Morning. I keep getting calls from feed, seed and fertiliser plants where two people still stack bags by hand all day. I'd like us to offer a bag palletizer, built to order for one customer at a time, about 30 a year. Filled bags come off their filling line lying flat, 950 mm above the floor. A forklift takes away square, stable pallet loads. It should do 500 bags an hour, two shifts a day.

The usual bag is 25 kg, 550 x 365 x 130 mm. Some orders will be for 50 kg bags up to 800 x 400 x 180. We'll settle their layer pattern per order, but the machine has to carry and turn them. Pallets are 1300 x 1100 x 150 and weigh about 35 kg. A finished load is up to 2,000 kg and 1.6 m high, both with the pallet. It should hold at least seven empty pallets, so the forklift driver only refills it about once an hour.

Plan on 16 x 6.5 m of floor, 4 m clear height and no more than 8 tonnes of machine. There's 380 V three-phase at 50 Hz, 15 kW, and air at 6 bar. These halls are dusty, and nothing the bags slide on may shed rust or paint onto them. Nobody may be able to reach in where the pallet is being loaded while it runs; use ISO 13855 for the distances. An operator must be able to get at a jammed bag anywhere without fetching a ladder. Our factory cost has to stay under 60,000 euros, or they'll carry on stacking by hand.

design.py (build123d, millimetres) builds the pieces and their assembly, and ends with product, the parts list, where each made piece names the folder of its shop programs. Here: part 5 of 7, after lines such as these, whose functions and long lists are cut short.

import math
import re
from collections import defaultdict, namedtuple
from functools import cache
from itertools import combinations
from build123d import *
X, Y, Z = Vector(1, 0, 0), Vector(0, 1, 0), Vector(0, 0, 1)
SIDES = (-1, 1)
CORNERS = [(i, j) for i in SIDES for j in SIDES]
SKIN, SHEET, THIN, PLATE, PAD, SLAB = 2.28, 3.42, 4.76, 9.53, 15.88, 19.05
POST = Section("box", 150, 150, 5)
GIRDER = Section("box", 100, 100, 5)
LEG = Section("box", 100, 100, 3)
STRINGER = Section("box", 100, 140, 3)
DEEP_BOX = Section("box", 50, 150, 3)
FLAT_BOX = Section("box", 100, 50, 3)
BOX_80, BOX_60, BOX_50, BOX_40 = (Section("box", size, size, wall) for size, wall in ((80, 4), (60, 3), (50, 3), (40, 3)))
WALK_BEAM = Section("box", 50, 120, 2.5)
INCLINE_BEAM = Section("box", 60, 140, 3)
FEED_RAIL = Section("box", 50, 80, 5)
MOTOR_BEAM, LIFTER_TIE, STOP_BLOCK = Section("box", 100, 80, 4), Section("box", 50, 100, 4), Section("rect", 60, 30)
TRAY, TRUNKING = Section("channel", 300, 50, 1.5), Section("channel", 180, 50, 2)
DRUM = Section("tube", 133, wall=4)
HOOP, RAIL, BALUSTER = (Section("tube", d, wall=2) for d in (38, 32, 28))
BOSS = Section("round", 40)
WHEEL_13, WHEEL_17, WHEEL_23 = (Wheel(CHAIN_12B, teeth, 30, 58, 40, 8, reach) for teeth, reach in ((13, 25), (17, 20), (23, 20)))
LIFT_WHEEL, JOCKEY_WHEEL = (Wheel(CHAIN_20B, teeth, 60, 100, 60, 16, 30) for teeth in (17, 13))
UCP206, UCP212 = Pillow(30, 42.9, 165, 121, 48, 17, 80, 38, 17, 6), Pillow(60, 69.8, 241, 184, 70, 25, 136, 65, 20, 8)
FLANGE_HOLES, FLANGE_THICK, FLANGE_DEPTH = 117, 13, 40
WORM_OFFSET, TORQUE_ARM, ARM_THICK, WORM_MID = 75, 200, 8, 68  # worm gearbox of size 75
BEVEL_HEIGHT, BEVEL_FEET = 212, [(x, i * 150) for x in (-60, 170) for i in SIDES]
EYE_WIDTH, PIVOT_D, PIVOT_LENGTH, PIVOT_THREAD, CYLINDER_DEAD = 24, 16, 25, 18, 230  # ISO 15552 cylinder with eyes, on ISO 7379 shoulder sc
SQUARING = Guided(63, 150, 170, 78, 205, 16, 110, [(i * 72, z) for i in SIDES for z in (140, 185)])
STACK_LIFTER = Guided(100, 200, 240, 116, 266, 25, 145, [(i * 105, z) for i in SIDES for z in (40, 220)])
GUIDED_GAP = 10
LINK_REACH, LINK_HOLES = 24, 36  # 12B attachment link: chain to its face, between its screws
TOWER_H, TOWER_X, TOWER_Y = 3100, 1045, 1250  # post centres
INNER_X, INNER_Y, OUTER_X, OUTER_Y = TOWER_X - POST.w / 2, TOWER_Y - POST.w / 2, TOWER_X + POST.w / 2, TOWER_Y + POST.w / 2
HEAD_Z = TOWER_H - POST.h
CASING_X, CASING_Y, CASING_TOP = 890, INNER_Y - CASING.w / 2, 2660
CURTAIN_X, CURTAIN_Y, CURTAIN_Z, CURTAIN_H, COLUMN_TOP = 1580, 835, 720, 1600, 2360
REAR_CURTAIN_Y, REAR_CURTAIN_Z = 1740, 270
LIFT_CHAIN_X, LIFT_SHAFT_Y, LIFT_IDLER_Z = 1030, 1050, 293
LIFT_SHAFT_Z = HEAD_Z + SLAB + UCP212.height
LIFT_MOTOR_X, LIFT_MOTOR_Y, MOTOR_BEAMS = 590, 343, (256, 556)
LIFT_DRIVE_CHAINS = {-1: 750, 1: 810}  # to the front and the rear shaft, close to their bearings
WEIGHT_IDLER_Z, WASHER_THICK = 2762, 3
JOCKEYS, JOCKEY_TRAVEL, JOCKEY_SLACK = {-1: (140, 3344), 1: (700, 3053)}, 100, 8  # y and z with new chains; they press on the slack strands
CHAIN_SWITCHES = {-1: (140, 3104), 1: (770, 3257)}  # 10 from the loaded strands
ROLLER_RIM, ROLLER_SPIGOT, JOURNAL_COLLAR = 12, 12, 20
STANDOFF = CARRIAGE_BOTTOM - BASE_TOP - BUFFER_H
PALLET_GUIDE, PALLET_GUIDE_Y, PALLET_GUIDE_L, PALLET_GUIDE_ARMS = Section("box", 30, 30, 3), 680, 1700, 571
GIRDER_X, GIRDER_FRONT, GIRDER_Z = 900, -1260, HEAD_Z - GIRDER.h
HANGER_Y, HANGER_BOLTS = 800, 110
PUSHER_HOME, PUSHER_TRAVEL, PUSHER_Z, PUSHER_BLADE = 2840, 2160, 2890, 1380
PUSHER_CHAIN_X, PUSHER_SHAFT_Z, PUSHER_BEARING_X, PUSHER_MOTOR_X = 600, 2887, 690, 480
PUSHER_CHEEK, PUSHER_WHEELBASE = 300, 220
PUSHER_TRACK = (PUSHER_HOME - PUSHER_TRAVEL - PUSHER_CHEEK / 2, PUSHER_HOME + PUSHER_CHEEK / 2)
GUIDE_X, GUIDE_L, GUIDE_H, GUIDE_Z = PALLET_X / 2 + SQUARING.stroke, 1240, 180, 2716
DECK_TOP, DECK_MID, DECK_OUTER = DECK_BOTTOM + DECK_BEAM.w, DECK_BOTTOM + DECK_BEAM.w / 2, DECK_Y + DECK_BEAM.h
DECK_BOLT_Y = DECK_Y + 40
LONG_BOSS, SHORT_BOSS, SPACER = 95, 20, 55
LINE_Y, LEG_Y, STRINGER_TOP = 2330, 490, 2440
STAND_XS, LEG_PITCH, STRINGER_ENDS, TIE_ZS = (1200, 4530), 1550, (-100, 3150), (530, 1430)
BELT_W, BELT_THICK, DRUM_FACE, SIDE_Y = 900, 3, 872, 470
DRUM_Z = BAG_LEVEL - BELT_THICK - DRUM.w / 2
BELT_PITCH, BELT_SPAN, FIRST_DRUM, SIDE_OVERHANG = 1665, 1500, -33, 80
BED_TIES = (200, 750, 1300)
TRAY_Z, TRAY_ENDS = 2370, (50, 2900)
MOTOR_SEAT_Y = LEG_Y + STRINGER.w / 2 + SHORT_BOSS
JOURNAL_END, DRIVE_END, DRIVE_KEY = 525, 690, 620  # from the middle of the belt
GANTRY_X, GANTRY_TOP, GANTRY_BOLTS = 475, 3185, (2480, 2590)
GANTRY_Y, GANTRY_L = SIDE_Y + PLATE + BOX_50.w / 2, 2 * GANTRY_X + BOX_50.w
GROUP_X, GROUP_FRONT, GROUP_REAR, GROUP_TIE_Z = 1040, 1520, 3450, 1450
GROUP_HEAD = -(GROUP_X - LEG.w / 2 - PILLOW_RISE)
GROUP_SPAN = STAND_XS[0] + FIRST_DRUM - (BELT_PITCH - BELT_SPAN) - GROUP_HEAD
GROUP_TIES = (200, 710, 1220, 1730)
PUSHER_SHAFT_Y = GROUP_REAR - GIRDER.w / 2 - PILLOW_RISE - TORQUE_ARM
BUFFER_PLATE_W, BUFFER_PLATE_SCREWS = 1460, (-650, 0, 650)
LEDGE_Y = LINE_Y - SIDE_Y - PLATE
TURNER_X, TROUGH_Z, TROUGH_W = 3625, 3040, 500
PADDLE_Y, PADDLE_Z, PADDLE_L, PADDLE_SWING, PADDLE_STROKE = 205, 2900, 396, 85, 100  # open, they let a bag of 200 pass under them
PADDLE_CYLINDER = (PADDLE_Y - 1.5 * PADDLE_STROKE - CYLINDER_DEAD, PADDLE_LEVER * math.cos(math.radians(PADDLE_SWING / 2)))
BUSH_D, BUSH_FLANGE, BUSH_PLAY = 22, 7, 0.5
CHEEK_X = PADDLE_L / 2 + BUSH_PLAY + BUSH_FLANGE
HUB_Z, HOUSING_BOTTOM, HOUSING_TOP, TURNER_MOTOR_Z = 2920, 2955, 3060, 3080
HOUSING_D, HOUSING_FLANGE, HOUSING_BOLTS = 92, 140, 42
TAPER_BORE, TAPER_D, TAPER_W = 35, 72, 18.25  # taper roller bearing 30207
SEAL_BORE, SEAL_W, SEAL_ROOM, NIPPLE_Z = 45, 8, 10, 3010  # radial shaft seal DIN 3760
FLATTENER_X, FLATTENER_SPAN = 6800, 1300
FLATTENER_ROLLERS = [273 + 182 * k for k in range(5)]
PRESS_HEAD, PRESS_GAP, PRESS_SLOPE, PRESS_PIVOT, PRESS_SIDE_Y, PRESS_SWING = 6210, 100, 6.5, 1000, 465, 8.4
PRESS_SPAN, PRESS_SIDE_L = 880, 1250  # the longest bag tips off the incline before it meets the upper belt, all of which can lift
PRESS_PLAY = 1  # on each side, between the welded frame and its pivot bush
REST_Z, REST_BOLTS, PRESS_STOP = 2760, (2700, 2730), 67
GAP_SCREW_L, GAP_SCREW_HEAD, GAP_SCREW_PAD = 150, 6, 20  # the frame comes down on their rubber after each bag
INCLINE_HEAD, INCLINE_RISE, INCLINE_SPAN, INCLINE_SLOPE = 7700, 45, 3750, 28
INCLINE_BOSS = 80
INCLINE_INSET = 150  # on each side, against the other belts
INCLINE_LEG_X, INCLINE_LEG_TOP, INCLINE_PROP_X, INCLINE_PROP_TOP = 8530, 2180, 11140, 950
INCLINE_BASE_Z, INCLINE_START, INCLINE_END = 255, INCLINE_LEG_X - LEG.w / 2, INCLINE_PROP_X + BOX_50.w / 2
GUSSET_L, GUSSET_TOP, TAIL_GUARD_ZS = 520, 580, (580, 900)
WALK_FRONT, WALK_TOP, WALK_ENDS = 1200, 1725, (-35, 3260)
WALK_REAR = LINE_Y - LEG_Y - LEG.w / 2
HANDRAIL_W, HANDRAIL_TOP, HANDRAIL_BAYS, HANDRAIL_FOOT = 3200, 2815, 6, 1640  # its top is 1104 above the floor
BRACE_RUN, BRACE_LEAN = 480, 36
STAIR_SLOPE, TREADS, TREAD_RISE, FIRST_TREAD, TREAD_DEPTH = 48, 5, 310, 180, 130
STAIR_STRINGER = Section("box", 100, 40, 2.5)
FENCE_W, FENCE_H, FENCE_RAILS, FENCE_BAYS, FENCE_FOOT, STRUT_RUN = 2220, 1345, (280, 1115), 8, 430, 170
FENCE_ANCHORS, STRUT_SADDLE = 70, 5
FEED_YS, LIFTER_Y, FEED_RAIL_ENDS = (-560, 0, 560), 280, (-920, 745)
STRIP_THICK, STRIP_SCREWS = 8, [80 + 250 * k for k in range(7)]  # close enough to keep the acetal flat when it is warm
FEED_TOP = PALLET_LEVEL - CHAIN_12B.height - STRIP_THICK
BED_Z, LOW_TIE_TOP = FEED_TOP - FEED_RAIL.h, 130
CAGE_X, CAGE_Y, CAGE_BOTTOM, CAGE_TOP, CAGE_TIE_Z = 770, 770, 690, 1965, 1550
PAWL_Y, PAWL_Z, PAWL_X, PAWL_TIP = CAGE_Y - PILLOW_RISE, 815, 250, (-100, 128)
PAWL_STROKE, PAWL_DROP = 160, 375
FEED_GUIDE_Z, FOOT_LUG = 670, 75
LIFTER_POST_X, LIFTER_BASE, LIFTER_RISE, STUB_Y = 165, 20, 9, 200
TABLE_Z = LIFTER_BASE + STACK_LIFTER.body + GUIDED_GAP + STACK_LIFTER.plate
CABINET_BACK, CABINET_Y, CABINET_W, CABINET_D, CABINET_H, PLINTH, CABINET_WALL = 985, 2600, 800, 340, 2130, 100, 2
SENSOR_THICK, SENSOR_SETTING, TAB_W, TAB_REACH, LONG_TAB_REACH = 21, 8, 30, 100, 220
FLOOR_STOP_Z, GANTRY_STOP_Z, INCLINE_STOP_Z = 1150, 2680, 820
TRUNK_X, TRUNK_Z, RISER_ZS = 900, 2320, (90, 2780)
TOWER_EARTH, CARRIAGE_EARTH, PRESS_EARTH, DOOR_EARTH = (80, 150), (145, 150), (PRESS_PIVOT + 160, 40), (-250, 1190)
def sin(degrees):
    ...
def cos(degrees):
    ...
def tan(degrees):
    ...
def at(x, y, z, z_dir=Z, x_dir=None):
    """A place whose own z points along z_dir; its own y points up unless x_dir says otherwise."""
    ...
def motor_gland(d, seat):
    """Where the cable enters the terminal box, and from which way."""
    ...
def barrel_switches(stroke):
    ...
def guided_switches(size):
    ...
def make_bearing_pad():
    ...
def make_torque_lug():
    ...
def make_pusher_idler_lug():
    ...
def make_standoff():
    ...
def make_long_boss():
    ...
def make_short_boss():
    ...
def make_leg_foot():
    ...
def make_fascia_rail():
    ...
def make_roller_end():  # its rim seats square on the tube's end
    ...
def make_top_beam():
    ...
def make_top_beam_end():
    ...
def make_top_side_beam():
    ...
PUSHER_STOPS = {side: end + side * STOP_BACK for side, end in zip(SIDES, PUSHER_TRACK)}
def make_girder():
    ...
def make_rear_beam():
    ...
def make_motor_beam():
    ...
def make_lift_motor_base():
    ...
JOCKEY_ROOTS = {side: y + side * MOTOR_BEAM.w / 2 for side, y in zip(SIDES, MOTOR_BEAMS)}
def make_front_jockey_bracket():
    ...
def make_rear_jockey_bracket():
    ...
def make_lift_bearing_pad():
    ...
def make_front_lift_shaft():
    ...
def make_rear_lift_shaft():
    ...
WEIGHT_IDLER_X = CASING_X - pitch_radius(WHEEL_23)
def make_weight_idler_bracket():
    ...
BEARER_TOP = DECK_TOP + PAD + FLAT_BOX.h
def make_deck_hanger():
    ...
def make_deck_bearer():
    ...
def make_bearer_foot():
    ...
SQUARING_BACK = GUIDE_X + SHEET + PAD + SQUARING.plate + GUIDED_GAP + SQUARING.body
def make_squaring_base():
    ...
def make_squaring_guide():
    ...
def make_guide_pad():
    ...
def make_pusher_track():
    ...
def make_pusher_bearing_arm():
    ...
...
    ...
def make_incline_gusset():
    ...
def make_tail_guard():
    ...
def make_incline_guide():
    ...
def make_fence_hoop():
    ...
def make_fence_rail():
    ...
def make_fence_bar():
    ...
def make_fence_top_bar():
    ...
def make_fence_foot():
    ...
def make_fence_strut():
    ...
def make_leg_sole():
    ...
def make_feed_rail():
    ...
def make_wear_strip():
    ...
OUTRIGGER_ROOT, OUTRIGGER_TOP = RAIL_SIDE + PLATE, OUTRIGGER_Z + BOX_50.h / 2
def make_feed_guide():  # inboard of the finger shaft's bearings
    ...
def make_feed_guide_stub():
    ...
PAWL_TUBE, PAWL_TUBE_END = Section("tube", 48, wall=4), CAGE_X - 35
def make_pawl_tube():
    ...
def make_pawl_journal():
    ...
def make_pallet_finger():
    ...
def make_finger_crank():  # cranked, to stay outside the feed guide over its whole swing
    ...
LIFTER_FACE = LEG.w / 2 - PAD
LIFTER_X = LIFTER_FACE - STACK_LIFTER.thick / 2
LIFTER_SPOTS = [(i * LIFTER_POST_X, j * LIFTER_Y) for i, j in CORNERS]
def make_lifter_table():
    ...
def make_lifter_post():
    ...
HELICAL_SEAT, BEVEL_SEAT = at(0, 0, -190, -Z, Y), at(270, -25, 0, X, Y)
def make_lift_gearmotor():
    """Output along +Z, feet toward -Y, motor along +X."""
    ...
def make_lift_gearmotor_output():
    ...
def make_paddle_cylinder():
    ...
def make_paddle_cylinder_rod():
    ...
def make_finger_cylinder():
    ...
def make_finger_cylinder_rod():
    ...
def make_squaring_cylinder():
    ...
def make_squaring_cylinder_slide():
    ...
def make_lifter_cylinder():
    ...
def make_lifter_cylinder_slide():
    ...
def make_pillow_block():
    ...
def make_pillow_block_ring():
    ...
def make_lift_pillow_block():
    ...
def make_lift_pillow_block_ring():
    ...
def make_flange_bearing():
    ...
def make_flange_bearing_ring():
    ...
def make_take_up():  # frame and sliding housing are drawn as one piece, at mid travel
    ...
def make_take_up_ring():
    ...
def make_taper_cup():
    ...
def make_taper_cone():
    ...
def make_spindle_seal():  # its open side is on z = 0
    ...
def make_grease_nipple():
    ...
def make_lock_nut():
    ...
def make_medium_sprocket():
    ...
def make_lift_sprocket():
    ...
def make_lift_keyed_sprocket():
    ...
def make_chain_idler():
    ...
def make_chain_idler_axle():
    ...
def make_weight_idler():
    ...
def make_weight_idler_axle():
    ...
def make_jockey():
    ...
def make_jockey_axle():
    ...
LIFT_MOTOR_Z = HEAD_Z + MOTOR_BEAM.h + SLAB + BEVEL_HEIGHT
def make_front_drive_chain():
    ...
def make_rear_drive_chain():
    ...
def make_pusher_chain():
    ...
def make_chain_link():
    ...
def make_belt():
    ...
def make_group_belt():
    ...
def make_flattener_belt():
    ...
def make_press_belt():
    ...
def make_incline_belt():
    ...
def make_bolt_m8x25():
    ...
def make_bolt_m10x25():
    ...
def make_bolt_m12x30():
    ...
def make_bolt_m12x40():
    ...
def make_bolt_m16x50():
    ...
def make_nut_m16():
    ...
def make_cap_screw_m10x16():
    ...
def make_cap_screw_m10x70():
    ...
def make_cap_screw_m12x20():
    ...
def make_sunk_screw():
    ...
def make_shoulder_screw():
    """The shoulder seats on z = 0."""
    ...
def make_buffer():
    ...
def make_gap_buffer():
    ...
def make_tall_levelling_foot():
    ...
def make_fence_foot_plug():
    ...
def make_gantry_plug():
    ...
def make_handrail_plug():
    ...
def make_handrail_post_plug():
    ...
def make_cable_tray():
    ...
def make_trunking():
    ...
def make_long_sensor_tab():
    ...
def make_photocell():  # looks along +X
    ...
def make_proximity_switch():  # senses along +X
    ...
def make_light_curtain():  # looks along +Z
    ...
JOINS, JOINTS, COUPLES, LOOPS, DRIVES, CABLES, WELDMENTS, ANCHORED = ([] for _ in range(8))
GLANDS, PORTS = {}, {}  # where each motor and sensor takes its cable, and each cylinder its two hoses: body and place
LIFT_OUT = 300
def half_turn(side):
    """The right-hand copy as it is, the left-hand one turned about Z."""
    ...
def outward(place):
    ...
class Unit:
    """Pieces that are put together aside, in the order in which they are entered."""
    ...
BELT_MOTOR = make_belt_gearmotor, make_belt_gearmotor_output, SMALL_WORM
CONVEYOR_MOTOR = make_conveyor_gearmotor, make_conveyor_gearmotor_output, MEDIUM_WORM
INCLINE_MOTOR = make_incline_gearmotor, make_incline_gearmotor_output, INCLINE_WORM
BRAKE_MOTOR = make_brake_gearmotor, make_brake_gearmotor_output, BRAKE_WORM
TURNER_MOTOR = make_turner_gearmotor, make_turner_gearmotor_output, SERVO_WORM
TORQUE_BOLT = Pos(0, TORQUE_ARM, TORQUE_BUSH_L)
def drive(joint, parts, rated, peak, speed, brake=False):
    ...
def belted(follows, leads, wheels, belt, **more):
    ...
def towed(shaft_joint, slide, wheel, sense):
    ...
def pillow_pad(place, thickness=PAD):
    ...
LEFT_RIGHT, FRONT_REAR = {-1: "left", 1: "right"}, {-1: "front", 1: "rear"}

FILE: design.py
def add_pusher(head):
    unit = head.aside("pusher", "pusher")
    unit.weld(make_pusher_beam, at(-PUSHER_CHEEK_X, PUSHER_HOME, PUSHER_Z, X))
    unit.weld(make_pusher_cheek, *[at(side * PUSHER_CHEEK_X, PUSHER_HOME, PUSHER_Z, X * side) for side in SIDES])
    unit.weld(make_pusher_arm, *[at(side * (PUSHER_CHAIN_X + LINK_REACH), PUSHER_HOME, BLADE_TOP, X * side) for side in SIDES], way=-Z)
    unit.weld(make_push_bar, at(-PUSHER_BLADE / 2, PUSHER_HOME - BLADE.h / 2, BLADE_TOP - BLADE.w / 2, X, -Z), way=-Z)
    unit.track_rollers([at(i * (PUSHER_CHEEK_X + PAD), PUSHER_HOME + j * PUSHER_WHEELBASE / 2, PUSHER_Z, X * i) for i, j in CORNERS])
    links = [at(side * PUSHER_CHAIN_X, PUSHER_HOME, PUSHER_STRAND, X * side) for side in SIDES]
    unit.put(make_chain_link, *links, way=Y)
    unit.screw(make_bolt_m8x25, *[link * Pos(i * LINK_HOLES / 2, 0, LINK_REACH + PAD) for link in links for i in SIDES])
    head.fit(unit, [Y * 290, Z * -400])
    head.joint("pusher", "slide", (0, PUSHER_HOME, PUSHER_Z), -Y, range=[0, PUSHER_TRAVEL])
    for i, j in CORNERS:
        seat = at(i * (GIRDER_X - GIRDER.w / 2), PUSHER_STOPS[j], GIRDER_Z + GIRDER.h / 2, X * -i, Y * -j)
        head.end_stop(f"{FRONT_REAR[j]} {LEFT_RIGHT[i]} pusher stop", seat, GIRDER.wall, -Z)

    cross = head.aside("pusher cross shaft", "pusher shaft")
    main, = cross.put(make_pusher_shaft, on_pusher_shaft(0, -X))
    motor = on_pusher_shaft(PUSHER_MOTOR_X, -X)
    drive("pusher", cross.worm_drive("pusher", BRAKE_MOTOR, motor, ("frame", "pusher shaft"), travel=1300), 2000, 4000, 600, brake=True)
    wheels = {side: cross.sprocket(make_medium_sprocket, WHEEL_17, on_pusher_shaft(side * PUSHER_CHAIN_X, X * side), main, X * side) for side in SIDES}
    for side in SIDES:
        cross.bearing(make_pillow_block, make_pillow_block_ring, on_pusher_shaft(side * PUSHER_BEARING_X), ("frame", "pusher shaft"), X * side)
    head.fit(cross, travel=600)
    head.bolt_down(on_pusher_shaft(side * PUSHER_BEARING_X) for side in SIDES)
    head.screw(make_bolt_m12x30, motor * TORQUE_BOLT)
    head.joint("pusher shaft", "hinge", on_pusher_shaft(0).position, X)
    towed("pusher shaft", "pusher", WHEEL_17, -1)
    for side in SIDES:
        name, place = f"{LEFT_RIGHT[side]} pusher idler", at(side * PUSHER_CHAIN_X, MOTOR_BEAMS[0], PUSHER_SHAFT_Z, X * side)
        idler = head.idler(name, make_chain_idler, make_chain_idler_axle, WHEEL_17, place, X, -Z)
        belted(name, "pusher shaft", (idler, wheels[side]), head.chain(make_pusher_chain, place.position, on_pusher_shaft(side * PUSHER_CHAIN_X).position, X))


def on_pusher_shaft(x, way=X):
    return at(x, PUSHER_SHAFT_Y, PUSHER_SHAFT_Z, way, Z)


SQUARING_SEAT = at(SQUARING_BACK, 0, BEARER_TOP + PAD, -X)


def add_squaring_guide(head, side):
    name = f"{LEFT_RIGHT[side]} guide"
    unit = Unit(name, half_turn(side), name)
    unit.weld(make_squaring_guide, at(GUIDE_X, 0, GUIDE_Z, X, Z))
    unit.weld(make_guide_pad, at(GUIDE_X + SHEET, 0, BEARER_TOP + PAD + SQUARING.thick / 2, X), way=X)
    parts = unit.step([unit.copy(make_squaring_cylinder, SQUARING_SEAT, "frame"), unit.copy(make_squaring_cylinder_slide, SQUARING_SEAT)], X)
    unit.screw(make_bolt_m12x30, *[SQUARING_SEAT * at(i * SQUARING.ears, SQUARING.thick / 2, SQUARING.body + GUIDED_GAP, -Z) for i in SIDES], travel=50)
    unit.joint(name, "slide", SQUARING_SEAT.position + Z * (SQUARING.thick / 2), -X, on="frame", range=[0, SQUARING.stroke])
    drive(name, parts, 1850, 1850, 200)
    PORTS[name] = [("frame", unit.base * SQUARING_SEAT * at(0, SQUARING.thick, z, Y)) for z in (25, 105)]
    GLANDS[name] = "frame", unit.base * SQUARING_SEAT * guided_switches(SQUARING)
    head.fit(unit, [X * (-250 * side), Z * -300])
    head.screw(make_cap_screw_m10x70, *[half_turn(side) * SQUARING_SEAT * at(x, 57, z, Y) for x, z in SQUARING.bolts])


def add_lift_drive(head):
    """Gives the sprockets of the four lift chains."""
    place = at(LIFT_MOTOR_X, LIFT_MOTOR_Y, LIFT_MOTOR_Z, X)
    motor = head.aside("lift gearmotor")
    parts = motor.step([motor.copy(make_lift_gearmotor, place), motor.copy(make_lift_gearmotor_output, place, "lift drive")])
    pinions = {side: motor.keyed_sprocket(make_lift_keyed_sprocket, LIFT_WHEEL, at(x, LIFT_MOTOR_Y, LIFT_MOTOR_Z, X), 4, "lift drive", X) for side, x in LIFT_DRIVE_CHAINS.items()}
    head.joint("lift drive", "hinge", place.position, X)
    towed("lift drive", "lift", LIFT_WHEEL, 1)
    drive("lift", parts, 24000, 36000, 200, brake=True)  # against the shut plates the inverter allows 6 kN over the load
    GLANDS["lift"] = "frame", place * motor_gland(260, BEVEL_SEAT)
    corners, driven = {}, {}
    for j, make in zip(SIDES, (make_front_lift_shaft, make_rear_lift_shaft)):
        name, y = f"{FRONT_REAR[j]} lift shaft", j * LIFT_SHAFT_Y
        unit = head.aside(name, name)
        main, = unit.put(make, at(0, y, LIFT_SHAFT_Z, X))
        driven[j] = unit.sprocket(make_lift_sprocket, LIFT_WHEEL, at(LIFT_DRIVE_CHAINS[j], y, LIFT_SHAFT_Z, X), main, X, 450)
        seats = {i: at(i * GIRDER_X, y, LIFT_SHAFT_Z, X) for i in SIDES}
        for i in SIDES:
            unit.bearing(make_lift_pillow_block, make_lift_pillow_block_ring, seats[i], ("frame", name), X * i)
            corners[i, j] = unit.sprocket(make_lift_sprocket, LIFT_WHEEL, at(i * LIFT_CHAIN_X, y, LIFT_SHAFT_Z, X * -i), main, X * i)
        head.fit(unit)
        head.bolt_down(seats.values(), UCP212)
        head.joint(name, "hinge", (0, y, LIFT_SHAFT_Z), X)
    head.fit(motor)
    head.screw(make_bolt_m16x50, *[place * at(x, 32 - BEVEL_HEIGHT, z, Y) for x, z in BEVEL_FEET], travel=60, then=[Y * -500, Z * 500])
    for j, x in LIFT_DRIVE_CHAINS.items():
        name = f"{FRONT_REAR[j]} jockey"
        jockey = head.idler(name, make_jockey, make_jockey_axle, JOCKEY_WHEEL, at(x, *JOCKEYS[j], X), X, Z, travel=500)
        head.device(f"{FRONT_REAR[j]} chain", make_proximity_switch, at(x + JOCKEY_WHEEL.reach, *CHAIN_SWITCHES[j], -X, Z * -j))
        chain = head.wrap(make_rear_drive_chain if j > 0 else make_front_drive_chain, at(x, 0, 0, X))
        belted(f"{FRONT_REAR[j]} lift shaft", "lift drive", (driven[j], pinions[j]), chain)
        belted(name, "lift drive", (jockey, pinions[j]), chain, crossed=True)
    return corners


def top_frame():
    unit = Unit("top frame")
    girder_z, top_z, rear = GIRDER_Z + GIRDER.h / 2, HEAD_Z + POST.h / 2, GROUP_REAR - GIRDER.w / 2
    unit.weld(make_rear_beam, at(-GROUP_X - LEG.w / 2, GROUP_REAR, girder_z, X))
    unit.weld(make_girder, *[at(side * GIRDER_X, GIRDER_FRONT, girder_z, Y, X * -side) for side in SIDES])
    unit.weld(make_pusher_track, *[at(side * (GIRDER_X - GIRDER.w / 2), PUSHER_TRACK[0] + 5, PUSHER_Z, Y, Z * -side) for side in SIDES])
    unit.weld(make_pusher_bearing_arm, *[at(side * PUSHER_BEARING_X, rear, girder_z, -Y) for side in SIDES])
    unit.weld(make_bearing_pad, *[pillow_pad(on_pusher_shaft(side * PUSHER_BEARING_X)) for side in SIDES])
    unit.weld(make_torque_lug, at(PUSHER_MOTOR_X, rear, PUSHER_SHAFT_Z, X, -Y))
    unit.weld(make_lift_bearing_pad, *[Pos(i * GIRDER_X, j * LIFT_SHAFT_Y, HEAD_Z) for i, j in CORNERS])
    unit.weld(make_top_beam, *[at(THIN - OUTER_X, side * TOWER_Y, top_z, X) for side in SIDES])
    unit.weld(make_top_beam_end, *[at(i * (OUTER_X - THIN), j * TOWER_Y, top_z, X * i) for i, j in CORNERS])
    unit.weld(make_top_side_beam, *[at(side * (OUTER_X - 10 - DEEP_BOX.w / 2), -INNER_Y, top_z, Y) for side in SIDES])
    unit.weld(make_fascia_rail, at(INNER_X, 10 - OUTER_Y, HEAD_Z, -X, Y), way=-Y)
    unit.weld(make_motor_beam, *[at(-GIRDER_X - GIRDER.w / 2, y, HEAD_Z + MOTOR_BEAM.h / 2, X) for y in MOTOR_BEAMS])
    unit.weld(make_lift_motor_base, Pos(LIFT_MOTOR_X, LIFT_MOTOR_Y, HEAD_Z + MOTOR_BEAM.h))
    for side, make in zip(SIDES, (make_front_jockey_bracket, make_rear_jockey_bracket)):
        unit.weld(make, at(LIFT_DRIVE_CHAINS[side] + JOCKEY_WHEEL.reach, JOCKEY_ROOTS[side], HEAD_Z, X))
    unit.weld(make_pusher_idler_lug, *[at(side * (PUSHER_CHAIN_X + WHEEL_17.reach), MOTOR_BEAMS[0], HEAD_Z, X * side, -Z) for side in SIDES], way=-Z)
    unit.weld(make_weight_idler_bracket, *[half_turn(side) * at(WEIGHT_IDLER_X, CASING_Y + WHEEL_23.reach + PAD, WEIGHT_IDLER_Z, -Y) for side in SIDES], way=-Z)
    unit.weld(make_deck_hanger, *[Pos(i * GIRDER_X, j * HANGER_Y, BEARER_TOP) for i, j in CORNERS], way=-Z)
    unit.weld(make_deck_bearer, *[at(side * GIRDER_X, 5 - DECK_OUTER, BEARER_TOP - FLAT_BOX.h / 2, Y) for side in SIDES], way=-Z)
    unit.weld(make_bearer_foot, *[Pos(i * GIRDER_X, j * DECK_BOLT_Y, DECK_TOP) for i, j in CORNERS], way=-Z)
    for side in SIDES:
        unit.weld(make_squaring_base, half_turn(side) * at(SQUARING_BACK, 0, BEARER_TOP, Z, -X), way=X * side, travel=400)
    for name, y in (("pusher home", PUSHER_HOME + 90), ("pusher out", PUSHER_HOME - PUSHER_TRAVEL - 110)):
        unit.sensor(name, make_proximity_switch, (PUSHER_CHEEK_X + PAD / 2, y, GIRDER_Z - TAB_W / 2), Y, Z, X)
    add_pusher(unit)
    for side in SIDES:
        add_squaring_guide(unit, side)
        name = f"{FRONT_REAR[side]} weight idler"
        unit.idler(name, make_weight_idler, make_weight_idler_axle, WHEEL_23, at(side * WEIGHT_IDLER_X, side * CASING_Y, WEIGHT_IDLER_Z, Y * side), Y, -Z)
        towed(name, "lift", WHEEL_23, side)
    return unit, add_lift_drive(unit)


def belt_frame(unit, head, side_make, bed, ties, side_y=SIDE_Y, tie=make_bed_tie, up=1):
    """Sides, cross ties and slider bed; head lies on the head drum's axis, its x along the belt."""
    unit.weld(side_make, head * at(0, side_y + PLATE, 0, -Y), head * at(0, -side_y, 0, -Y))
    bed_z = DRUM.w / 2 - SKIN
    unit.weld(tie, *[head * at(x, -side_y, up * (bed_z - BED_STRIP.h - BOX_40.h / 2), Y) for x in ties])
    if bed:
        strip, inset = (make_incline_bed_strip, INCLINE_INSET) if bed is make_incline_bed else (make_bed_strip, 0)
        unit.weld(strip, *[head * at(x, inset - DRUM_FACE / 2, up * (bed_z - BED_STRIP.h / 2), Y) for x in ties], way=Z * up)
        unit.weld(bed, head * at(0, 0, up * bed_z, Z * up), way=Z * up)


def drum(owner, name, middle, spindle):
    """A welded drum along the z of middle."""
    unit = owner.aside(name + " drum", name)
    unit.weld(make_drum_tube, middle * Pos(0, 0, -DRUM_FACE / 2))
    for side in SIDES:
        unit.weld(make_drum_disc, middle * at(0, 0, side * (DRUM_FACE / 2 - PLATE), Z * side), way=outward(middle) * side)
    unit.weld(spindle, middle, way=outward(middle), travel=2 * JOURNAL_END)
    return unit

def incline_drum(owner, name, middle, spindle):
    """The same for the incline's tighter belt, with turned ends that are welded to the shaft with a throat of 7."""
    unit, along = owner.aside(name + " drum", name), outward(middle)
    ends = {side: middle * at(0, 0, side * (INCLINE_TUBE_END - ROLLER_SPIGOT), Z * side) for side in SIDES}
    unit.weld(spindle, middle * Pos(0, 0, -INCLINE_JOURNAL_END))
    unit.weld(make_roller_end, ends[1], way=along)
    unit.weld(make_incline_drum_tube, middle * Pos(0, 0, -INCLINE_TUBE_END), way=-along, travel=2 * INCLINE_JOURNAL_END)
    unit.weld(make_roller_end, ends[-1], way=-along)
    return unit


def belt_drive(unit, name, head, span, belt, motor, torque, side=-1, seat_y=MOTOR_SEAT_Y, clocking=None, side_y=SIDE_Y, rollers=()):
    """Drums, bearings, belt and gearmotor. A positive turn carries bags toward the tower."""
    clocking = X * side if clocking is None else clocking
    names = [name, *(f"{name} roller {k}" for k in range(1, len(rollers) + 1)), name + " tail"]
    tubes, climbs = {}, motor is INCLINE_MOTOR
    build, inset = (incline_drum, INCLINE_INSET) if climbs else (drum, 0)
    driven, idle = (make_incline_drive_shaft, make_incline_drum_shaft) if climbs else (make_drive_shaft, make_drum_shaft)
    for joint, x in zip(names, (0, *rollers, span)):
        wheel = build(unit, joint, head * at(x, 0, 0, Y * side, clocking), idle if x else driven)
        unit.fit(wheel, outward(head), 150)
        tubes[joint] = next(copy for copy in wheel.welded if "tube" in copy)
        seats = {j: head * at(x, j * (side_y + PLATE), 0, Y * j, X) for j in SIDES}
        for j in SIDES:
            kind = (make_take_up, make_take_up_ring) if x == span else (make_flange_bearing, make_flange_bearing_ring)
            unit.bearing(*kind, seats[j], (unit.body, joint), Y * j, depth=FLANGE_DEPTH / 2)
        unit.screw(make_bolt_m10x25, *[seat * Pos(i * FLANGE_HOLES / 2, 0, FLANGE_THICK) for seat in seats.values() for i in SIDES])
        unit.joint(joint, "hinge", (head * Pos(x, 0, 0)).position, -Y)
    band = unit.wrap(belt, head * at(0, 0, 0, -Y))
    for joint in names[1:]:
        belted(joint, name, (tubes[joint], tubes[name]), band)
    place = head * at(0, side * seat_y, 0, Y * side, clocking)
    drive(name, unit.worm_drive(name, motor, place, (unit.body, name), DRIVE_KEY - inset - seat_y), torque, 2 * torque, 420, climbs)
    unit.screw(make_bolt_m12x30, place * TORQUE_BOLT)


def bag_sensor(unit, name, head):
    """A photocell on the rear side that looks across the belt at its head drum."""
    unit.sensor(name, make_photocell, (head * Pos(-50, SIDE_Y + PLATE + TAB_W / 2, 140)).position, X, -Y, -Z)


def grouping_station():
    unit = Unit("grouping station")
    ANCHORED.extend(unit.weld(make_leg_foot, *[Pos(side * GROUP_X, y, 0) for side in SIDES for y in (GROUP_FRONT, GROUP_REAR)]))
    unit.weld(make_stand_leg, *[Pos(side * GROUP_X, GROUP_FRONT, PLATE) for side in SIDES])
    unit.weld(make_rear_post, *[Pos(side * GROUP_X, GROUP_REAR, PLATE) for side in SIDES])
    unit.weld(make_rear_post_cap, *[Pos(side * GROUP_X, GROUP_REAR, GIRDER_Z - SLAB) for side in SIDES])
    unit.weld(make_group_tie, at(GROUP_X, GROUP_FRONT + LEG.w / 2, GROUP_TIE_Z, Y), way=X)
    unit.weld(make_group_beam, *[at(side * GROUP_X, GROUP_FRONT - LEG.w / 2, STRINGER_TOP - STRINGER.h / 2, Y) for side in SIDES], travel=600)
    unit.weld(make_torque_lug, at(LEG.w / 2 - GROUP_X, LINE_Y - MOTOR_SEAT_Y, DRUM_Z - TORQUE_ARM, Y, X))
    head = Pos(GROUP_HEAD, LINE_Y, DRUM_Z)
    belt_frame(unit, head, make_group_belt_side, make_group_belt_bed, GROUP_TIES)
    unit.weld(make_plate_ledge, at(-BUFFER_PLATE_W / 2, LEDGE_Y, DECK_TOP, X, -Y), way=-Y)
    unit.weld(make_trunking, at(TRUNK_X, OUTER_Y + 2 * TRUNKING.h, TRUNK_Z, Y), way=-X)
    unit.weld(make_standoff, Pos(-GROUP_X, LINE_Y, STRINGER_TOP))
    unit.sensor("row complete", make_photocell, (-GROUP_X, LINE_Y + PLATE / 2, STRINGER_TOP + STANDOFF + TAB_REACH), Y, X, -Z)  # its range ends at the layer's left edge
    for side in SIDES:
        point = (side * (GROUP_X - LEG.w / 2 - PLATE), REAR_CURTAIN_Y, REAR_CURTAIN_Z)
        unit.sensor(f"{LEFT_RIGHT[side]} curtain", make_light_curtain, point, X * -side, Z, -Y, (0, CURTAIN_H), make_long_sensor_tab)
    unit.bond("grouping", at(GROUP_X - STRINGER.w / 2, CABINET_Y, STRINGER_TOP - STRINGER.h / 2, -X, -Z))
    belt_drive(unit, "grouping belt", head, GROUP_SPAN, make_group_belt, CONVEYOR_MOTOR, 60)
    return unit


def buffer_plate():
    unit = Unit("buffer plate")
    unit.weld(make_buffer_plate, Pos(0, LEDGE_Y, DECK_TOP))
    unit.weld(make_buffer_plate_rib, *[at(side * 330, DECK_OUTER + 10, DECK_TOP - BOX_40.h / 2, Y) for side in SIDES], way=-Z)
    return unit


WALK_Y = (WALK_FRONT + WALK_REAR) / 2


def stand(name, x, low_ties):
    """Six legs, two stringers, and a length of walkway with its handrail."""
    unit, legs = Unit(name, Pos(x, 0, 0)), [k * LEG_PITCH for k in range(3)]
    ANCHORED.extend(unit.weld(make_leg_foot, *[Pos(x, LINE_Y + side * LEG_Y, 0) for x in legs for side in SIDES]))
    unit.weld(make_stand_leg, *[Pos(x, LINE_Y + side * LEG_Y, PLATE) for x in legs for side in SIDES])
    between = LINE_Y - LEG_Y + LEG.w / 2
    unit.weld(make_stand_tie, *[at(x, between, TIE_ZS[1], Y) for x in legs], *[at(legs[k], between, TIE_ZS[0], Y) for k in low_ties], way=X)
    unit.weld(make_stringer, *[at(STRINGER_ENDS[0], LINE_Y + side * LEG_Y, STRINGER_TOP - STRINGER.h / 2, X) for side in SIDES])
    unit.weld(make_stand_tie, *[at(x, between, TRAY_Z - BOX_60.h / 2, Y) for x in (100, LEG_PITCH - 100, 2 * LEG_PITCH - 250)])
    unit.weld(make_cable_tray, at(TRAY_ENDS[0], LINE_Y, TRAY_Z, X))
    unit.weld(make_walkway_beam, at(WALK_ENDS[0], WALK_REAR - WALK_BEAM.w / 2, WALK_MID, X), way=-Y)
    unit.weld(make_walkway_joist, *[at(x, WALK_FRONT + WALK_BEAM.w, WALK_TOP - BOX_60.h / 2, Y) for x in legs], way=-Y)
    unit.weld(make_walkway_beam, at(WALK_ENDS[0], WALK_FRONT + WALK_BEAM.w / 2, WALK_MID, X), way=-Y)
    lean = Vector(0, -sin(BRACE_LEAN), cos(BRACE_LEAN))
    unit.weld(make_walkway_brace, *[at(x, WALK_REAR, WALK_TOP - BOX_60.h - BRACE_RUN / tan(BRACE_LEAN), lean, X.cross(lean)) for x in legs], way=X)
    unit.weld(make_walkway_end, at(WALK_ENDS[1], WALK_Y, WALK_MID, X), way=X)
    unit.weld(make_walkway_floor, Pos(sum(WALK_ENDS) / 2, WALK_Y, WALK_TOP), way=-Y, travel=650)
    unit.weld(make_toe_board, at(WALK_ENDS[0], WALK_FRONT + 11, WALK_TOP, -Y))
    posts = [k * HANDRAIL_W / HANDRAIL_BAYS for k in range(1, HANDRAIL_BAYS)]
    unit.weld(make_handrail_boss, *[at(x, WALK_FRONT, WALK_MID, -Y) for x in (0, HANDRAIL_W)], way=-Y)
    unit.weld(make_handrail_post_boss, *[at(x, WALK_FRONT, WALK_MID, -Y) for x in posts], way=-Y)
    balusters = unit.weld(make_handrail_post, *[at(x, WALK_FRONT - HANDRAIL_OFF, HANDRAIL_FOOT, Z, Y) for x in posts], way=-Y)
    handrail = unit.weld(make_handrail, Pos(HANDRAIL_W / 2, WALK_FRONT - HANDRAIL_OFF, HANDRAIL_FOOT), travel=1300)
    unit.weld(make_short_boss, *[at(FIRST_DRUM + k * BELT_PITCH, LINE_Y - MOTOR_SEAT_Y + SHORT_BOSS, DRUM_Z - TORQUE_ARM, -Y) for k in (0, 1)], way=-Y)
    unit.bond(name, at(300, LINE_Y + LEG_Y + STRINGER.w / 2, STRINGER_TOP - STRINGER.h / 2, Y, -Z))
    unit.plug(make_handrail_post_plug, balusters, 0)
    for side in SIDES:
        unit.plug(make_handrail_plug, handrail, 0, x=side * HANDRAIL_W / 2)
    return unit, [Pos(FIRST_DRUM + k * BELT_PITCH, LINE_Y, DRUM_Z) for k in (0, 1)]


def turner_stand():
    unit, heads = stand("turner stand", STAND_XS[0], [])
    belt_frame(unit, heads[0], make_belt_side, make_belt_bed, BED_TIES)
    belt_frame(unit, heads[1], make_turner_belt_side, make_belt_bed, BED_TIES)
    for name, head in zip(("bag at transfer", "bag at turner"), heads):
        bag_sensor(unit, name, head)
    belt_drive(unit, "transfer belt", heads[0], BELT_SPAN, make_belt, BELT_MOTOR, 40)
    belt_drive(unit, "turner belt", heads[1], BELT_SPAN, make_belt, BELT_MOTOR, 40)
    return unit


def flattener_stand():
    unit, heads = stand("flattener stand", STAND_XS[1], [1, 2])
    belt_frame(unit, heads[0], make_belt_side, make_belt_bed, BED_TIES)
    belt_frame(unit, heads[1], make_flattener_side, None, (120, FLATTENER_SPAN - 130))
    top, outer = DRUM.w / 2 - 2, SIDE_Y + PLATE
    unit.weld(make_bag_guide, heads[0] * at(0, outer, top, -Y), heads[0] * at(0, SHEET - outer, top, -Y))
    unit.weld(make_bag_guide_stay, *[heads[0] * at(x, y, top, -Y) for x in BAG_GUIDE_STAYS for y in (outer + PLATE, -outer)])
    unit.weld(make_bag_guide_rail, *[heads[0] * at(BED_GAP, side * (outer + 5), top + BAG_GUIDE_H + BOX_40.h / 2, X) for side in SIDES])
    for name, head in zip(("bag at buffer", "bag at flattener"), heads):
        bag_sensor(unit, name, head)
    belt_drive(unit, "buffer belt", heads[0], BELT_SPAN, make_belt, BELT_MOTOR, 40)
    belt_drive(unit, "flattener belt", heads[1], FLATTENER_SPAN, make_flattener_belt, CONVEYOR_MOTOR, 60, rollers=FLATTENER_ROLLERS)
    return unit


def gantry(name, x, left_posts=(make_gantry_post, make_gantry_post)):
    unit = Unit(name, Pos(x, LINE_Y, 0))
    z = GANTRY_TOP - BOX_50.h / 2
    rails = unit.weld(make_gantry_rail, *[at(-GANTRY_L / 2, side * GANTRY_Y, z, X) for side in SIDES])
    unit.weld(make_gantry_tie, *[at(side * GANTRY_X, BOX_50.w / 2 - GANTRY_Y, z, Y) for side in SIDES])
    for (i, j), make in zip(CORNERS, (*left_posts, make_gantry_post, make_gantry_post)):
        unit.weld(make, Pos(i * GANTRY_X, j * GANTRY_Y, STRINGER_TOP) * half_turn(j), way=-Z)
    return unit, rails


def swing_cylinder(unit, name, crank, kind, place, stroke, drawn_out, axis, ports, way=Z):
    """A cylinder between two pivots that swings the body crank."""
    barrel_make, rod_make = kind
    parts = unit.step([unit.copy(barrel_make, place, name + " cylinder"), unit.copy(rod_make, place * Pos(0, 0, drawn_out), name)], way)
    eye = (place * Pos(0, 0, stroke + CYLINDER_DEAD + drawn_out)).position
    unit.joint(name + " cylinder", "hinge", place.position, axis)
    unit.joint(name, "slide", eye, outward(place) * (-1 if drawn_out else 1), on=name + " cylinder", range=[0, stroke])
    LOOPS.append({"between": [name, crank], "at": unit.point(eye), "axis": unit.way(axis)})
    drive(name, parts, 1150, 1150, 330)
    unit.screw(make_shoulder_screw, at(*(place.position + axis * PIVOT_LENGTH / 2), -axis), travel=60)
    unit.screw(make_shoulder_screw, at(*(eye - axis * PIVOT_LENGTH / 2), axis), travel=60, body=crank)
    PORTS[name] = [(name + " cylinder", unit.base * at(*((place * Pos(0, 0, z)).position + ports * 32), ports)) for z in (55, stroke + 130)]
    GLANDS[name] = name + " cylinder", unit.base * place * barrel_switches(stroke)


def turner_head(owner):
    head = owner.aside("turner head", "turner")
    head.weld(make_turner_beam, at(-CHEEK_X, 0, HUB_Z - FLAT_BOX.h / 2, X))
    head.weld(make_turner_cheek, *[half_turn(side) * at(CHEEK_X, 0, PADDLE_Z, X) for side in SIDES])
    head.weld(make_turner_hub, Pos(0, 0, HUB_Z))
    spindle, = head.weld(make_turner_spindle, at(0, 0, SPINDLE_FOOT, Z, Y))
    for side in SIDES:
        name = f"{FRONT_REAR[side]} paddle"
        half = Unit("", head.base * half_turn(side), "turner")
        half.steps = head.steps
        for i in SIDES:
            bush, = half.put(make_pivot_bush, at(i * (PADDLE_L / 2 + BUSH_PLAY), PADDLE_Y, PADDLE_Z, X * i), way=X * -i, travel=50)
            JOINS.append([bush, head.welded[1 if i * side < 0 else 2], "press"])
        paddle = Unit(name, half.base * Pos(0, PADDLE_Y, PADDLE_Z) * Rot(PADDLE_SWING, 0, 0), name)
        paddle.weld(make_paddle_bar, at(-PADDLE_L / 2, 0, 0, X))
        paddle.weld(make_paddle, at(0, -15, -55, -Y, -Z), way=-Y)
        paddle.weld(make_paddle_lever, at(CHEEK_X - PIVOT_LENGTH - PAD, 0, 0, X))
        half.fit(paddle, Y)
        half.screw(make_shoulder_screw, *[at(i * PADDLE_L / 2, PADDLE_Y, PADDLE_Z, X * i) for i in SIDES], body=name)
        half.joint(name, "hinge", (0, PADDLE_Y, PADDLE_Z), X)
        pivot = Vector(CHEEK_X - PIVOT_LENGTH / 2, PADDLE_CYLINDER[0], PADDLE_Z + PADDLE_CYLINDER[1])
        swing_cylinder(half, f"{FRONT_REAR[side]} clamp", name, (make_paddle_cylinder, make_paddle_cylinder_rod), at(*pivot, Y, X), PADDLE_STROKE, 0, X, -X)
    return head, spindle


def turner():
    unit, rails = gantry("turner", TURNER_X)
    unit.joint("turner", "hinge", (0, 0, HOUSING_TOP), Z, range=[0, 180])
    unit.weld(make_turner_trough, Pos(0, 0, TROUGH_Z), way=-Z, travel=750)
    unit.weld(make_turner_boss, Pos(-TORQUE_ARM, 0, TROUGH_Z + THIN))
    unit.stop_station("turner stop", (-GANTRY_X, -GANTRY_Y - BOX_50.h / 2, GANTRY_STOP_Z), -Y)
    unit.plug(make_gantry_plug, rails, 0, GANTRY_L)
    housing, = unit.put(make_spindle_housing, Pos(0, 0, HOUSING_BOTTOM))
    unit.screw(make_cap_screw_m10x16, *[at(x, y, TROUGH_Z, -Z) for x, y in HOUSING_SPOTS])
    head, spindle = turner_head(unit)
    for mouth in (at(0, 0, HOUSING_BOTTOM, -Z), Pos(0, 0, HOUSING_TOP)):
        place, lower = mouth * Pos(0, 0, -SEAL_ROOM - TAPER_W), outward(mouth).Z < 0
        cup, cone = unit.step([unit.copy(make_taper_cup, place), unit.copy(make_taper_cone, place, "turner")], outward(place))
        seal, = unit.screw(make_spindle_seal, mouth * Pos(0, 0, -SEAL_W - 1), travel=LIFT_OUT)
        JOINS.extend([[cup, housing, "press"], [seal, housing, "press"]])
        if lower:
            unit.fit(head, -Z, 800)
            JOINS.append([cone, spindle, "press"])
    unit.screw(make_grease_nipple, at(0, -HOUSING_D / 2, NIPPLE_Z, -Y))
    unit.put(make_seal_sleeve, Pos(0, 0, HOUSING_TOP - SEAL_ROOM), body="turner")
    unit.put(make_lock_nut, Pos(0, 0, HOUSING_TOP), body="turner")
    motor = at(0, 0, TURNER_MOTOR_Z, Z, Y)
    drive("turner", unit.worm_drive("turner", TURNER_MOTOR, motor, ("frame", "turner")), 100, 230, 400, brake=True)
    unit.screw(make_bolt_m12x30, motor * TORQUE_BOLT)
    return unit


def flattener():
    """The upper belt lies on the bags by its own weight; two buffers on screws set the least gap."""
    unit = Unit("flattener")
    unit.joint("flattener gap", "hinge", (PIVOT_X, LINE_Y, PIVOT_Z), Y, range=[0, PRESS_SWING], holds_by="load")
    press = Unit("press belt frame", body="flattener gap")
    head = Pos(PRESS_HEAD, LINE_Y, PRESS_Z) * Rot(0, -PRESS_SLOPE, 0)
    outer = PRESS_SIDE_Y + PLATE
    belt_frame(press, head, make_press_side, make_press_bed, (200, PRESS_SPAN / 2, PRESS_SPAN - 200), PRESS_SIDE_Y, make_press_tie, up=-1)
    press.weld(make_long_boss, *[head * at(TORQUE_ARM, side * outer, 0, Y * side) for side in SIDES])
    belt_drive(press, "press belt", head, PRESS_SPAN, make_press_belt, CONVEYOR_MOTOR, 60, 1, outer + LONG_BOSS, Z, PRESS_SIDE_Y)
    press.earth("press earth", head * at(PRESS_EARTH[0], outer, PRESS_EARTH[1], Y, Z))
    unit.fit(press)
    frame, rails = gantry("flattener gantry", FLATTENER_X, (make_front_rest_post, make_rear_rest_post))
    bushes = {side: at(PIVOT_X - FLATTENER_X, side * (outer + PRESS_PLAY), PIVOT_Z, Y * side, X) for side in SIDES}
    lugs = frame.weld(make_pivot_lug, *[place * Pos(0, 0, BUSH_FLANGE) for place in bushes.values()], way=-X)
    stops = [at(-GANTRY_X, side * (PRESS_SIDE_Y - 12), GANTRY_UNDER, -Z) for side in SIDES]
    frame.weld(make_press_stop, *stops, way=-X)
    frame.stop_station("flattener stop", (GANTRY_X, -GANTRY_Y - BOX_50.h / 2, GANTRY_STOP_Z), -Y)
    frame.plug(make_gantry_plug, rails, 0, GANTRY_L)
    for side, lug in zip(SIDES, lugs):
        JOINS.append([*frame.put(make_pivot_bush, bushes[side], way=Y * -side), lug, "press"])
    frame.screw(make_buffer, *[stop * Pos(0, 0, PRESS_STOP) for stop in stops])
    unit.fit(frame, travel=800)
    unit.screw(make_shoulder_screw, *[at(PIVOT_X, LINE_Y + side * outer, PIVOT_Z, Y * side) for side in SIDES], body="flattener gap")
    for side in SIDES:
        rest, y = unit.aside(f"{FRONT_REAR[side]} gap screw"), LINE_Y + side * GANTRY_Y
        rest.put(make_gap_buffer, Pos(REST_X, y, PRESS_Z + TORQUE_ARM * sin(PRESS_SLOPE) - BOSS.w / 2 - GAP_SCREW_PAD - GAP_SCREW_HEAD))
        rest.put(make_nut_m16, Pos(REST_X, y, REST_Z), way=-Z)
        rest.put(make_rest_bracket, at(FLATTENER_X - POST_FACE, y - BOX_50.w / 2, REST_Z, Y, X), way=-Z)
        unit.fit(rest, -Z, 400)
        unit.screw(make_cap_screw_m10x16, *[at(FLATTENER_X - POST_FACE - BOX_50.wall, y, z, -X) for z in REST_BOLTS])
    return unit


def incline():
    unit, head = Unit("incline"), Pos(INCLINE_HEAD, LINE_Y, DRUM_Z + INCLINE_RISE) * Rot(0, INCLINE_SLOPE, 0)
    outer = INCLINE_SIDE_Y + PLATE
    unit.weld(make_incline_base, *[at(INCLINE_START, LINE_Y + side * INCLINE_BASE_Y, INCLINE_BASE_Z, X) for side in SIDES])
    unit.weld(make_incline_tie, *[at(x, LINE_Y - INCLINE_BASE_Y + INCLINE_BEAM.w / 2, INCLINE_BASE_Z, Y) for x in (INCLINE_LEG_X, INCLINE_END - 40)])
    legs = [Pos(INCLINE_LEG_X, LINE_Y + side * (outer + LEG.w / 2), 0) for side in SIDES]
    props = [Pos(INCLINE_PROP_X, LINE_Y + side * (outer + BOX_50.h / 2), 0) for side in SIDES]
    unit.weld(make_incline_leg, *[leg * Pos(0, 0, PLATE) for leg in legs], travel=400)
    ANCHORED.extend(unit.weld(make_leg_foot, *legs, way=-Z))
    unit.weld(make_incline_prop, *[prop * Pos(0, 0, INCLINE_BASE_BOTTOM) for prop in props])
    unit.weld(make_leg_sole, *[prop * Pos(0, 0, INCLINE_BASE_BOTTOM - PAD) for prop in props], way=-Z)
    belt_frame(unit, head, make_incline_side, make_incline_bed, [200 + k * 670 for k in range(6)], INCLINE_SIDE_Y, make_incline_bed_tie)
    unit.weld(make_incline_guide, *[head * at(0, y, DRUM.w / 2 - 2, -Y) for y in (INCLINE_SIDE_Y + SHEET, -INCLINE_SIDE_Y)])
    unit.weld(make_incline_torque_plate, head * at(0, outer, 0, -Y), way=Y)
    unit.weld(make_incline_boss, head * at(0, outer, -TORQUE_ARM, Y), way=Y)
    for side in SIDES:
        y = LINE_Y + side * (outer + SHEET / 2) + SHEET / 2
        unit.weld(make_incline_gusset, at(INCLINE_PROP_X - BOX_50.w / 2, y, INCLINE_BASE_BOTTOM, -Y), way=Y * side)
    unit.weld(make_tail_guard, at(INCLINE_END, LINE_Y, TAIL_GUARD_ZS[0], X), way=X)
    unit.stop_station("incline stop", (INCLINE_PROP_X, LINE_Y + outer + BOX_50.h, INCLINE_STOP_Z), Y)
    unit.bond("incline", at(INCLINE_LEG_X, LINE_Y + outer + LEG.h, INCLINE_LEG_TOP - 60, Y, Z))
    unit.put(make_tall_levelling_foot, *props, way=-Z)
    belt_drive(unit, "incline belt", head, INCLINE_SPAN, make_incline_belt, INCLINE_MOTOR, 120, 1, outer + INCLINE_BOSS, X, INCLINE_SIDE_Y)
    return unit


STAIR_X = STAND_XS[1] + WALK_ENDS[1] + PAD + PLATE


def stair():
    unit = Unit("stair")
    up = Vector(-cos(STAIR_SLOPE), 0, sin(STAIR_SLOPE))

    def run(z):
        return STAIR_X + (STAIR_TOP - z) / tan(STAIR_SLOPE)

    middle = WALK_FRONT + 6 + STAIR_STRINGER.h + STAIR_W / 2
    ys = [middle + side * (STAIR_W + STAIR_STRINGER.h) / 2 for side in SIDES]
    unit.weld(make_stair_head, at(STAIR_X - PLATE, WALK_Y, WALK_MID, X))
    unit.weld(make_stair_stringer, *[at(run(PLATE), y, PLATE, up, Y.cross(up)) for y in ys], way=X)
    ANCHORED.extend(unit.weld(make_stair_foot, *[Pos(run(PLATE), y, 0) for y in ys], way=X))
    unit.weld(make_stair_tread, *[at(run(z - 18), middle, z, -Z) for z in (FIRST_TREAD + k * TREAD_RISE for k in range(TREADS))], way=X)
    return unit


def fence(number, x, y, turn):
    unit = Unit(f"fence {number}", Pos(x, y, 0) * Rot(0, 0, turn))
    bays = [(k / FENCE_BAYS - 0.5) * FENCE_W for k in range(1, FENCE_BAYS)]
    unit.weld(make_fence_rail, at(-FENCE_W / 2, 0, FENCE_RAILS[0], X))
    unit.weld(make_fence_bar, *[at(x, 0, FENCE_RAILS[0], Z, Y) for x in bays])
    unit.weld(make_fence_rail, at(-FENCE_W / 2, 0, FENCE_RAILS[1], X))
    unit.weld(make_fence_top_bar, *[at(x, 0, FENCE_RAILS[1], Z, Y) for x in bays[1::2]])
    unit.weld(make_fence_hoop, Pos(0, 0, BOX_40.h), travel=FENCE_H)
    feet = unit.weld(make_fence_foot, *[at(side * FENCE_W / 2, -FENCE_FOOT / 2, BOX_40.h / 2, Y) for side in SIDES], way=-Z)
    for j in SIDES:
        lean, across = Vector(0, -j * sin(30), cos(30)), Vector(0, j * cos(30), sin(30))
        unit.weld(make_fence_strut, *[at(i * FENCE_W / 2, j * (HOOP.w / 2 - STRUT_SADDLE + STRUT_RUN), BOX_40.h, lean, across) for i in SIDES], way=Y * j)
    unit.plug(make_fence_foot_plug, feet, 0, FENCE_FOOT)
    ANCHORED.extend(feet)
    return unit


FINGER_PIVOT_Y = PAWL_Y - 1.5 * PAWL_STROKE - CYLINDER_DEAD


def finger_seats(side):
    return [at(i * CAGE_X, side * PAWL_Y, PAWL_Z, X, Z * side) for i in SIDES]


def add_fingers(magazine, side):
    name = f"{FRONT_REAR[side]} finger shaft"
    unit, lug_x = magazine.aside(name, name), -FLAT_BOX.w / 2 - PAD

    def on_shaft(x, thickness):
        return at(x - side * thickness / 2, side * PAWL_Y, PAWL_Z, X * side)

    unit.weld(make_pawl_tube, at(-PAWL_TUBE_END, side * PAWL_Y, PAWL_Z, X))
    unit.weld(make_finger_crank, on_shaft(lug_x - PIVOT_LENGTH - PAD / 2, PAD), way=-X, travel=700)
    for i, seat in zip(SIDES, finger_seats(side)):
        unit.weld(make_pallet_finger, on_shaft(i * PAWL_X, PLATE), way=X * i, travel=550)
        unit.weld(make_pawl_journal, at(i * (PAWL_TUBE_END - 40), side * PAWL_Y, PAWL_Z, X * i), way=X * i)
        unit.bearing(make_pillow_block, make_pillow_block_ring, seat, ("frame", name), X * i)
    magazine.fit(unit, [Y * (-130 * side), Z * 1650])
    magazine.bolt_down(finger_seats(side))
    magazine.joint(name, "hinge", (0, side * PAWL_Y, PAWL_Z), X)
    pivot = Vector(lug_x - PIVOT_LENGTH / 2, side * FINGER_PIVOT_Y, PAWL_Z - PAWL_DROP)
    swing_cylinder(magazine, f"{FRONT_REAR[side]} fingers", name, (make_finger_cylinder, make_finger_cylinder_rod), at(*pivot, Y * side, X), PAWL_STROKE, PAWL_STROKE, X, Z,
                         [Z * -60, X * -40, Y * (700 * side)])


def add_feed_guide(magazine, side):
    unit = magazine.aside(f"{FRONT_REAR[side]} feed guide")
    seats = [Pos(i * CAGE_X, side * PALLET_GUIDE_Y, OUTRIGGER_TOP) for i in SIDES]
    unit.weld(make_feed_guide, at(CAGE_X + 20, side * PALLET_GUIDE_Y, FEED_GUIDE_Z, Z * -side, -X))
    unit.weld(make_feed_guide_stub, *seats, way=-Z)
    magazine.fit(unit, [Z * 40, Y * (-150 * side), Z * 1400])
    magazine.screw(make_cap_screw_m12x20, *[seat * at(0, 0, -BOX_50.wall, -Z) for seat in seats])


LIFTER_SEAT = at(LIFTER_FACE, 0, LIFTER_BASE, Z, Y)


def add_strips(unit, ys, top):
    unit.put(make_wear_strip, *[at(FEED_RAIL_ENDS[0], y, top + STRIP_THICK / 2, X) for y in ys])
    unit.screw(make_sunk_screw, *[Pos(FEED_RAIL_ENDS[0] + x, y, top + STRIP_THICK) for x in STRIP_SCREWS for y in ys])


def add_stack_lifter(magazine):
    unit = magazine.aside("stack lifter", "stack lifter")
    parts = unit.step([unit.copy(make_lifter_cylinder, LIFTER_SEAT, "frame"), unit.copy(make_lifter_cylinder_slide, LIFTER_SEAT)])
    unit.put(make_lifter_table, Pos(0, 0, TABLE_Z))
    unit.screw(make_bolt_m12x40, *[at(LIFTER_X, side * STACK_LIFTER.ears, TABLE_Z - STACK_LIFTER.plate, -Z) for side in SIDES])
    magazine.fit(unit, [X * -320, Y * -1200])
    magazine.screw(make_cap_screw_m10x70, *[LIFTER_SEAT * at(x, 57, z, Y) for x, z in STACK_LIFTER.bolts])
    for side in SIDES:
        beam = unit.aside(f"{FRONT_REAR[side]} lifter beam")
        beam.weld(make_feed_rail, at(FEED_RAIL_ENDS[0], side * LIFTER_Y, FEED_TOP + LIFTER_RISE - FEED_RAIL.h / 2, X))
        beam.weld(make_lifter_post, *[at(i * LIFTER_POST_X, side * LIFTER_Y, BED_Z + LIFTER_RISE, -Z) for i in SIDES], way=-Z)
        add_strips(beam, [side * LIFTER_Y], FEED_TOP + LIFTER_RISE)
        magazine.fit(beam, travel=1650)
    magazine.put(make_bolt_m12x30, *[at(x, y, TABLE_Z, -Z) for x, y in LIFTER_SPOTS], way=-Z, travel=100, body="stack lifter")
    magazine.joint("stack lifter", "slide", (LIFTER_X, 0, TABLE_Z), Z, range=[0, STACK_LIFTER.stroke])
    drive("stack lifter", parts, 4700, 4700, 100)
    PORTS["stack lifter"] = [("frame", unit.base * LIFTER_SEAT * at(0, STACK_LIFTER.thick, z, Y)) for z in (25, 25 + STACK_LIFTER.stroke)]
    GLANDS["stack lifter"] = "frame", unit.base * LIFTER_SEAT * guided_switches(STACK_LIFTER)
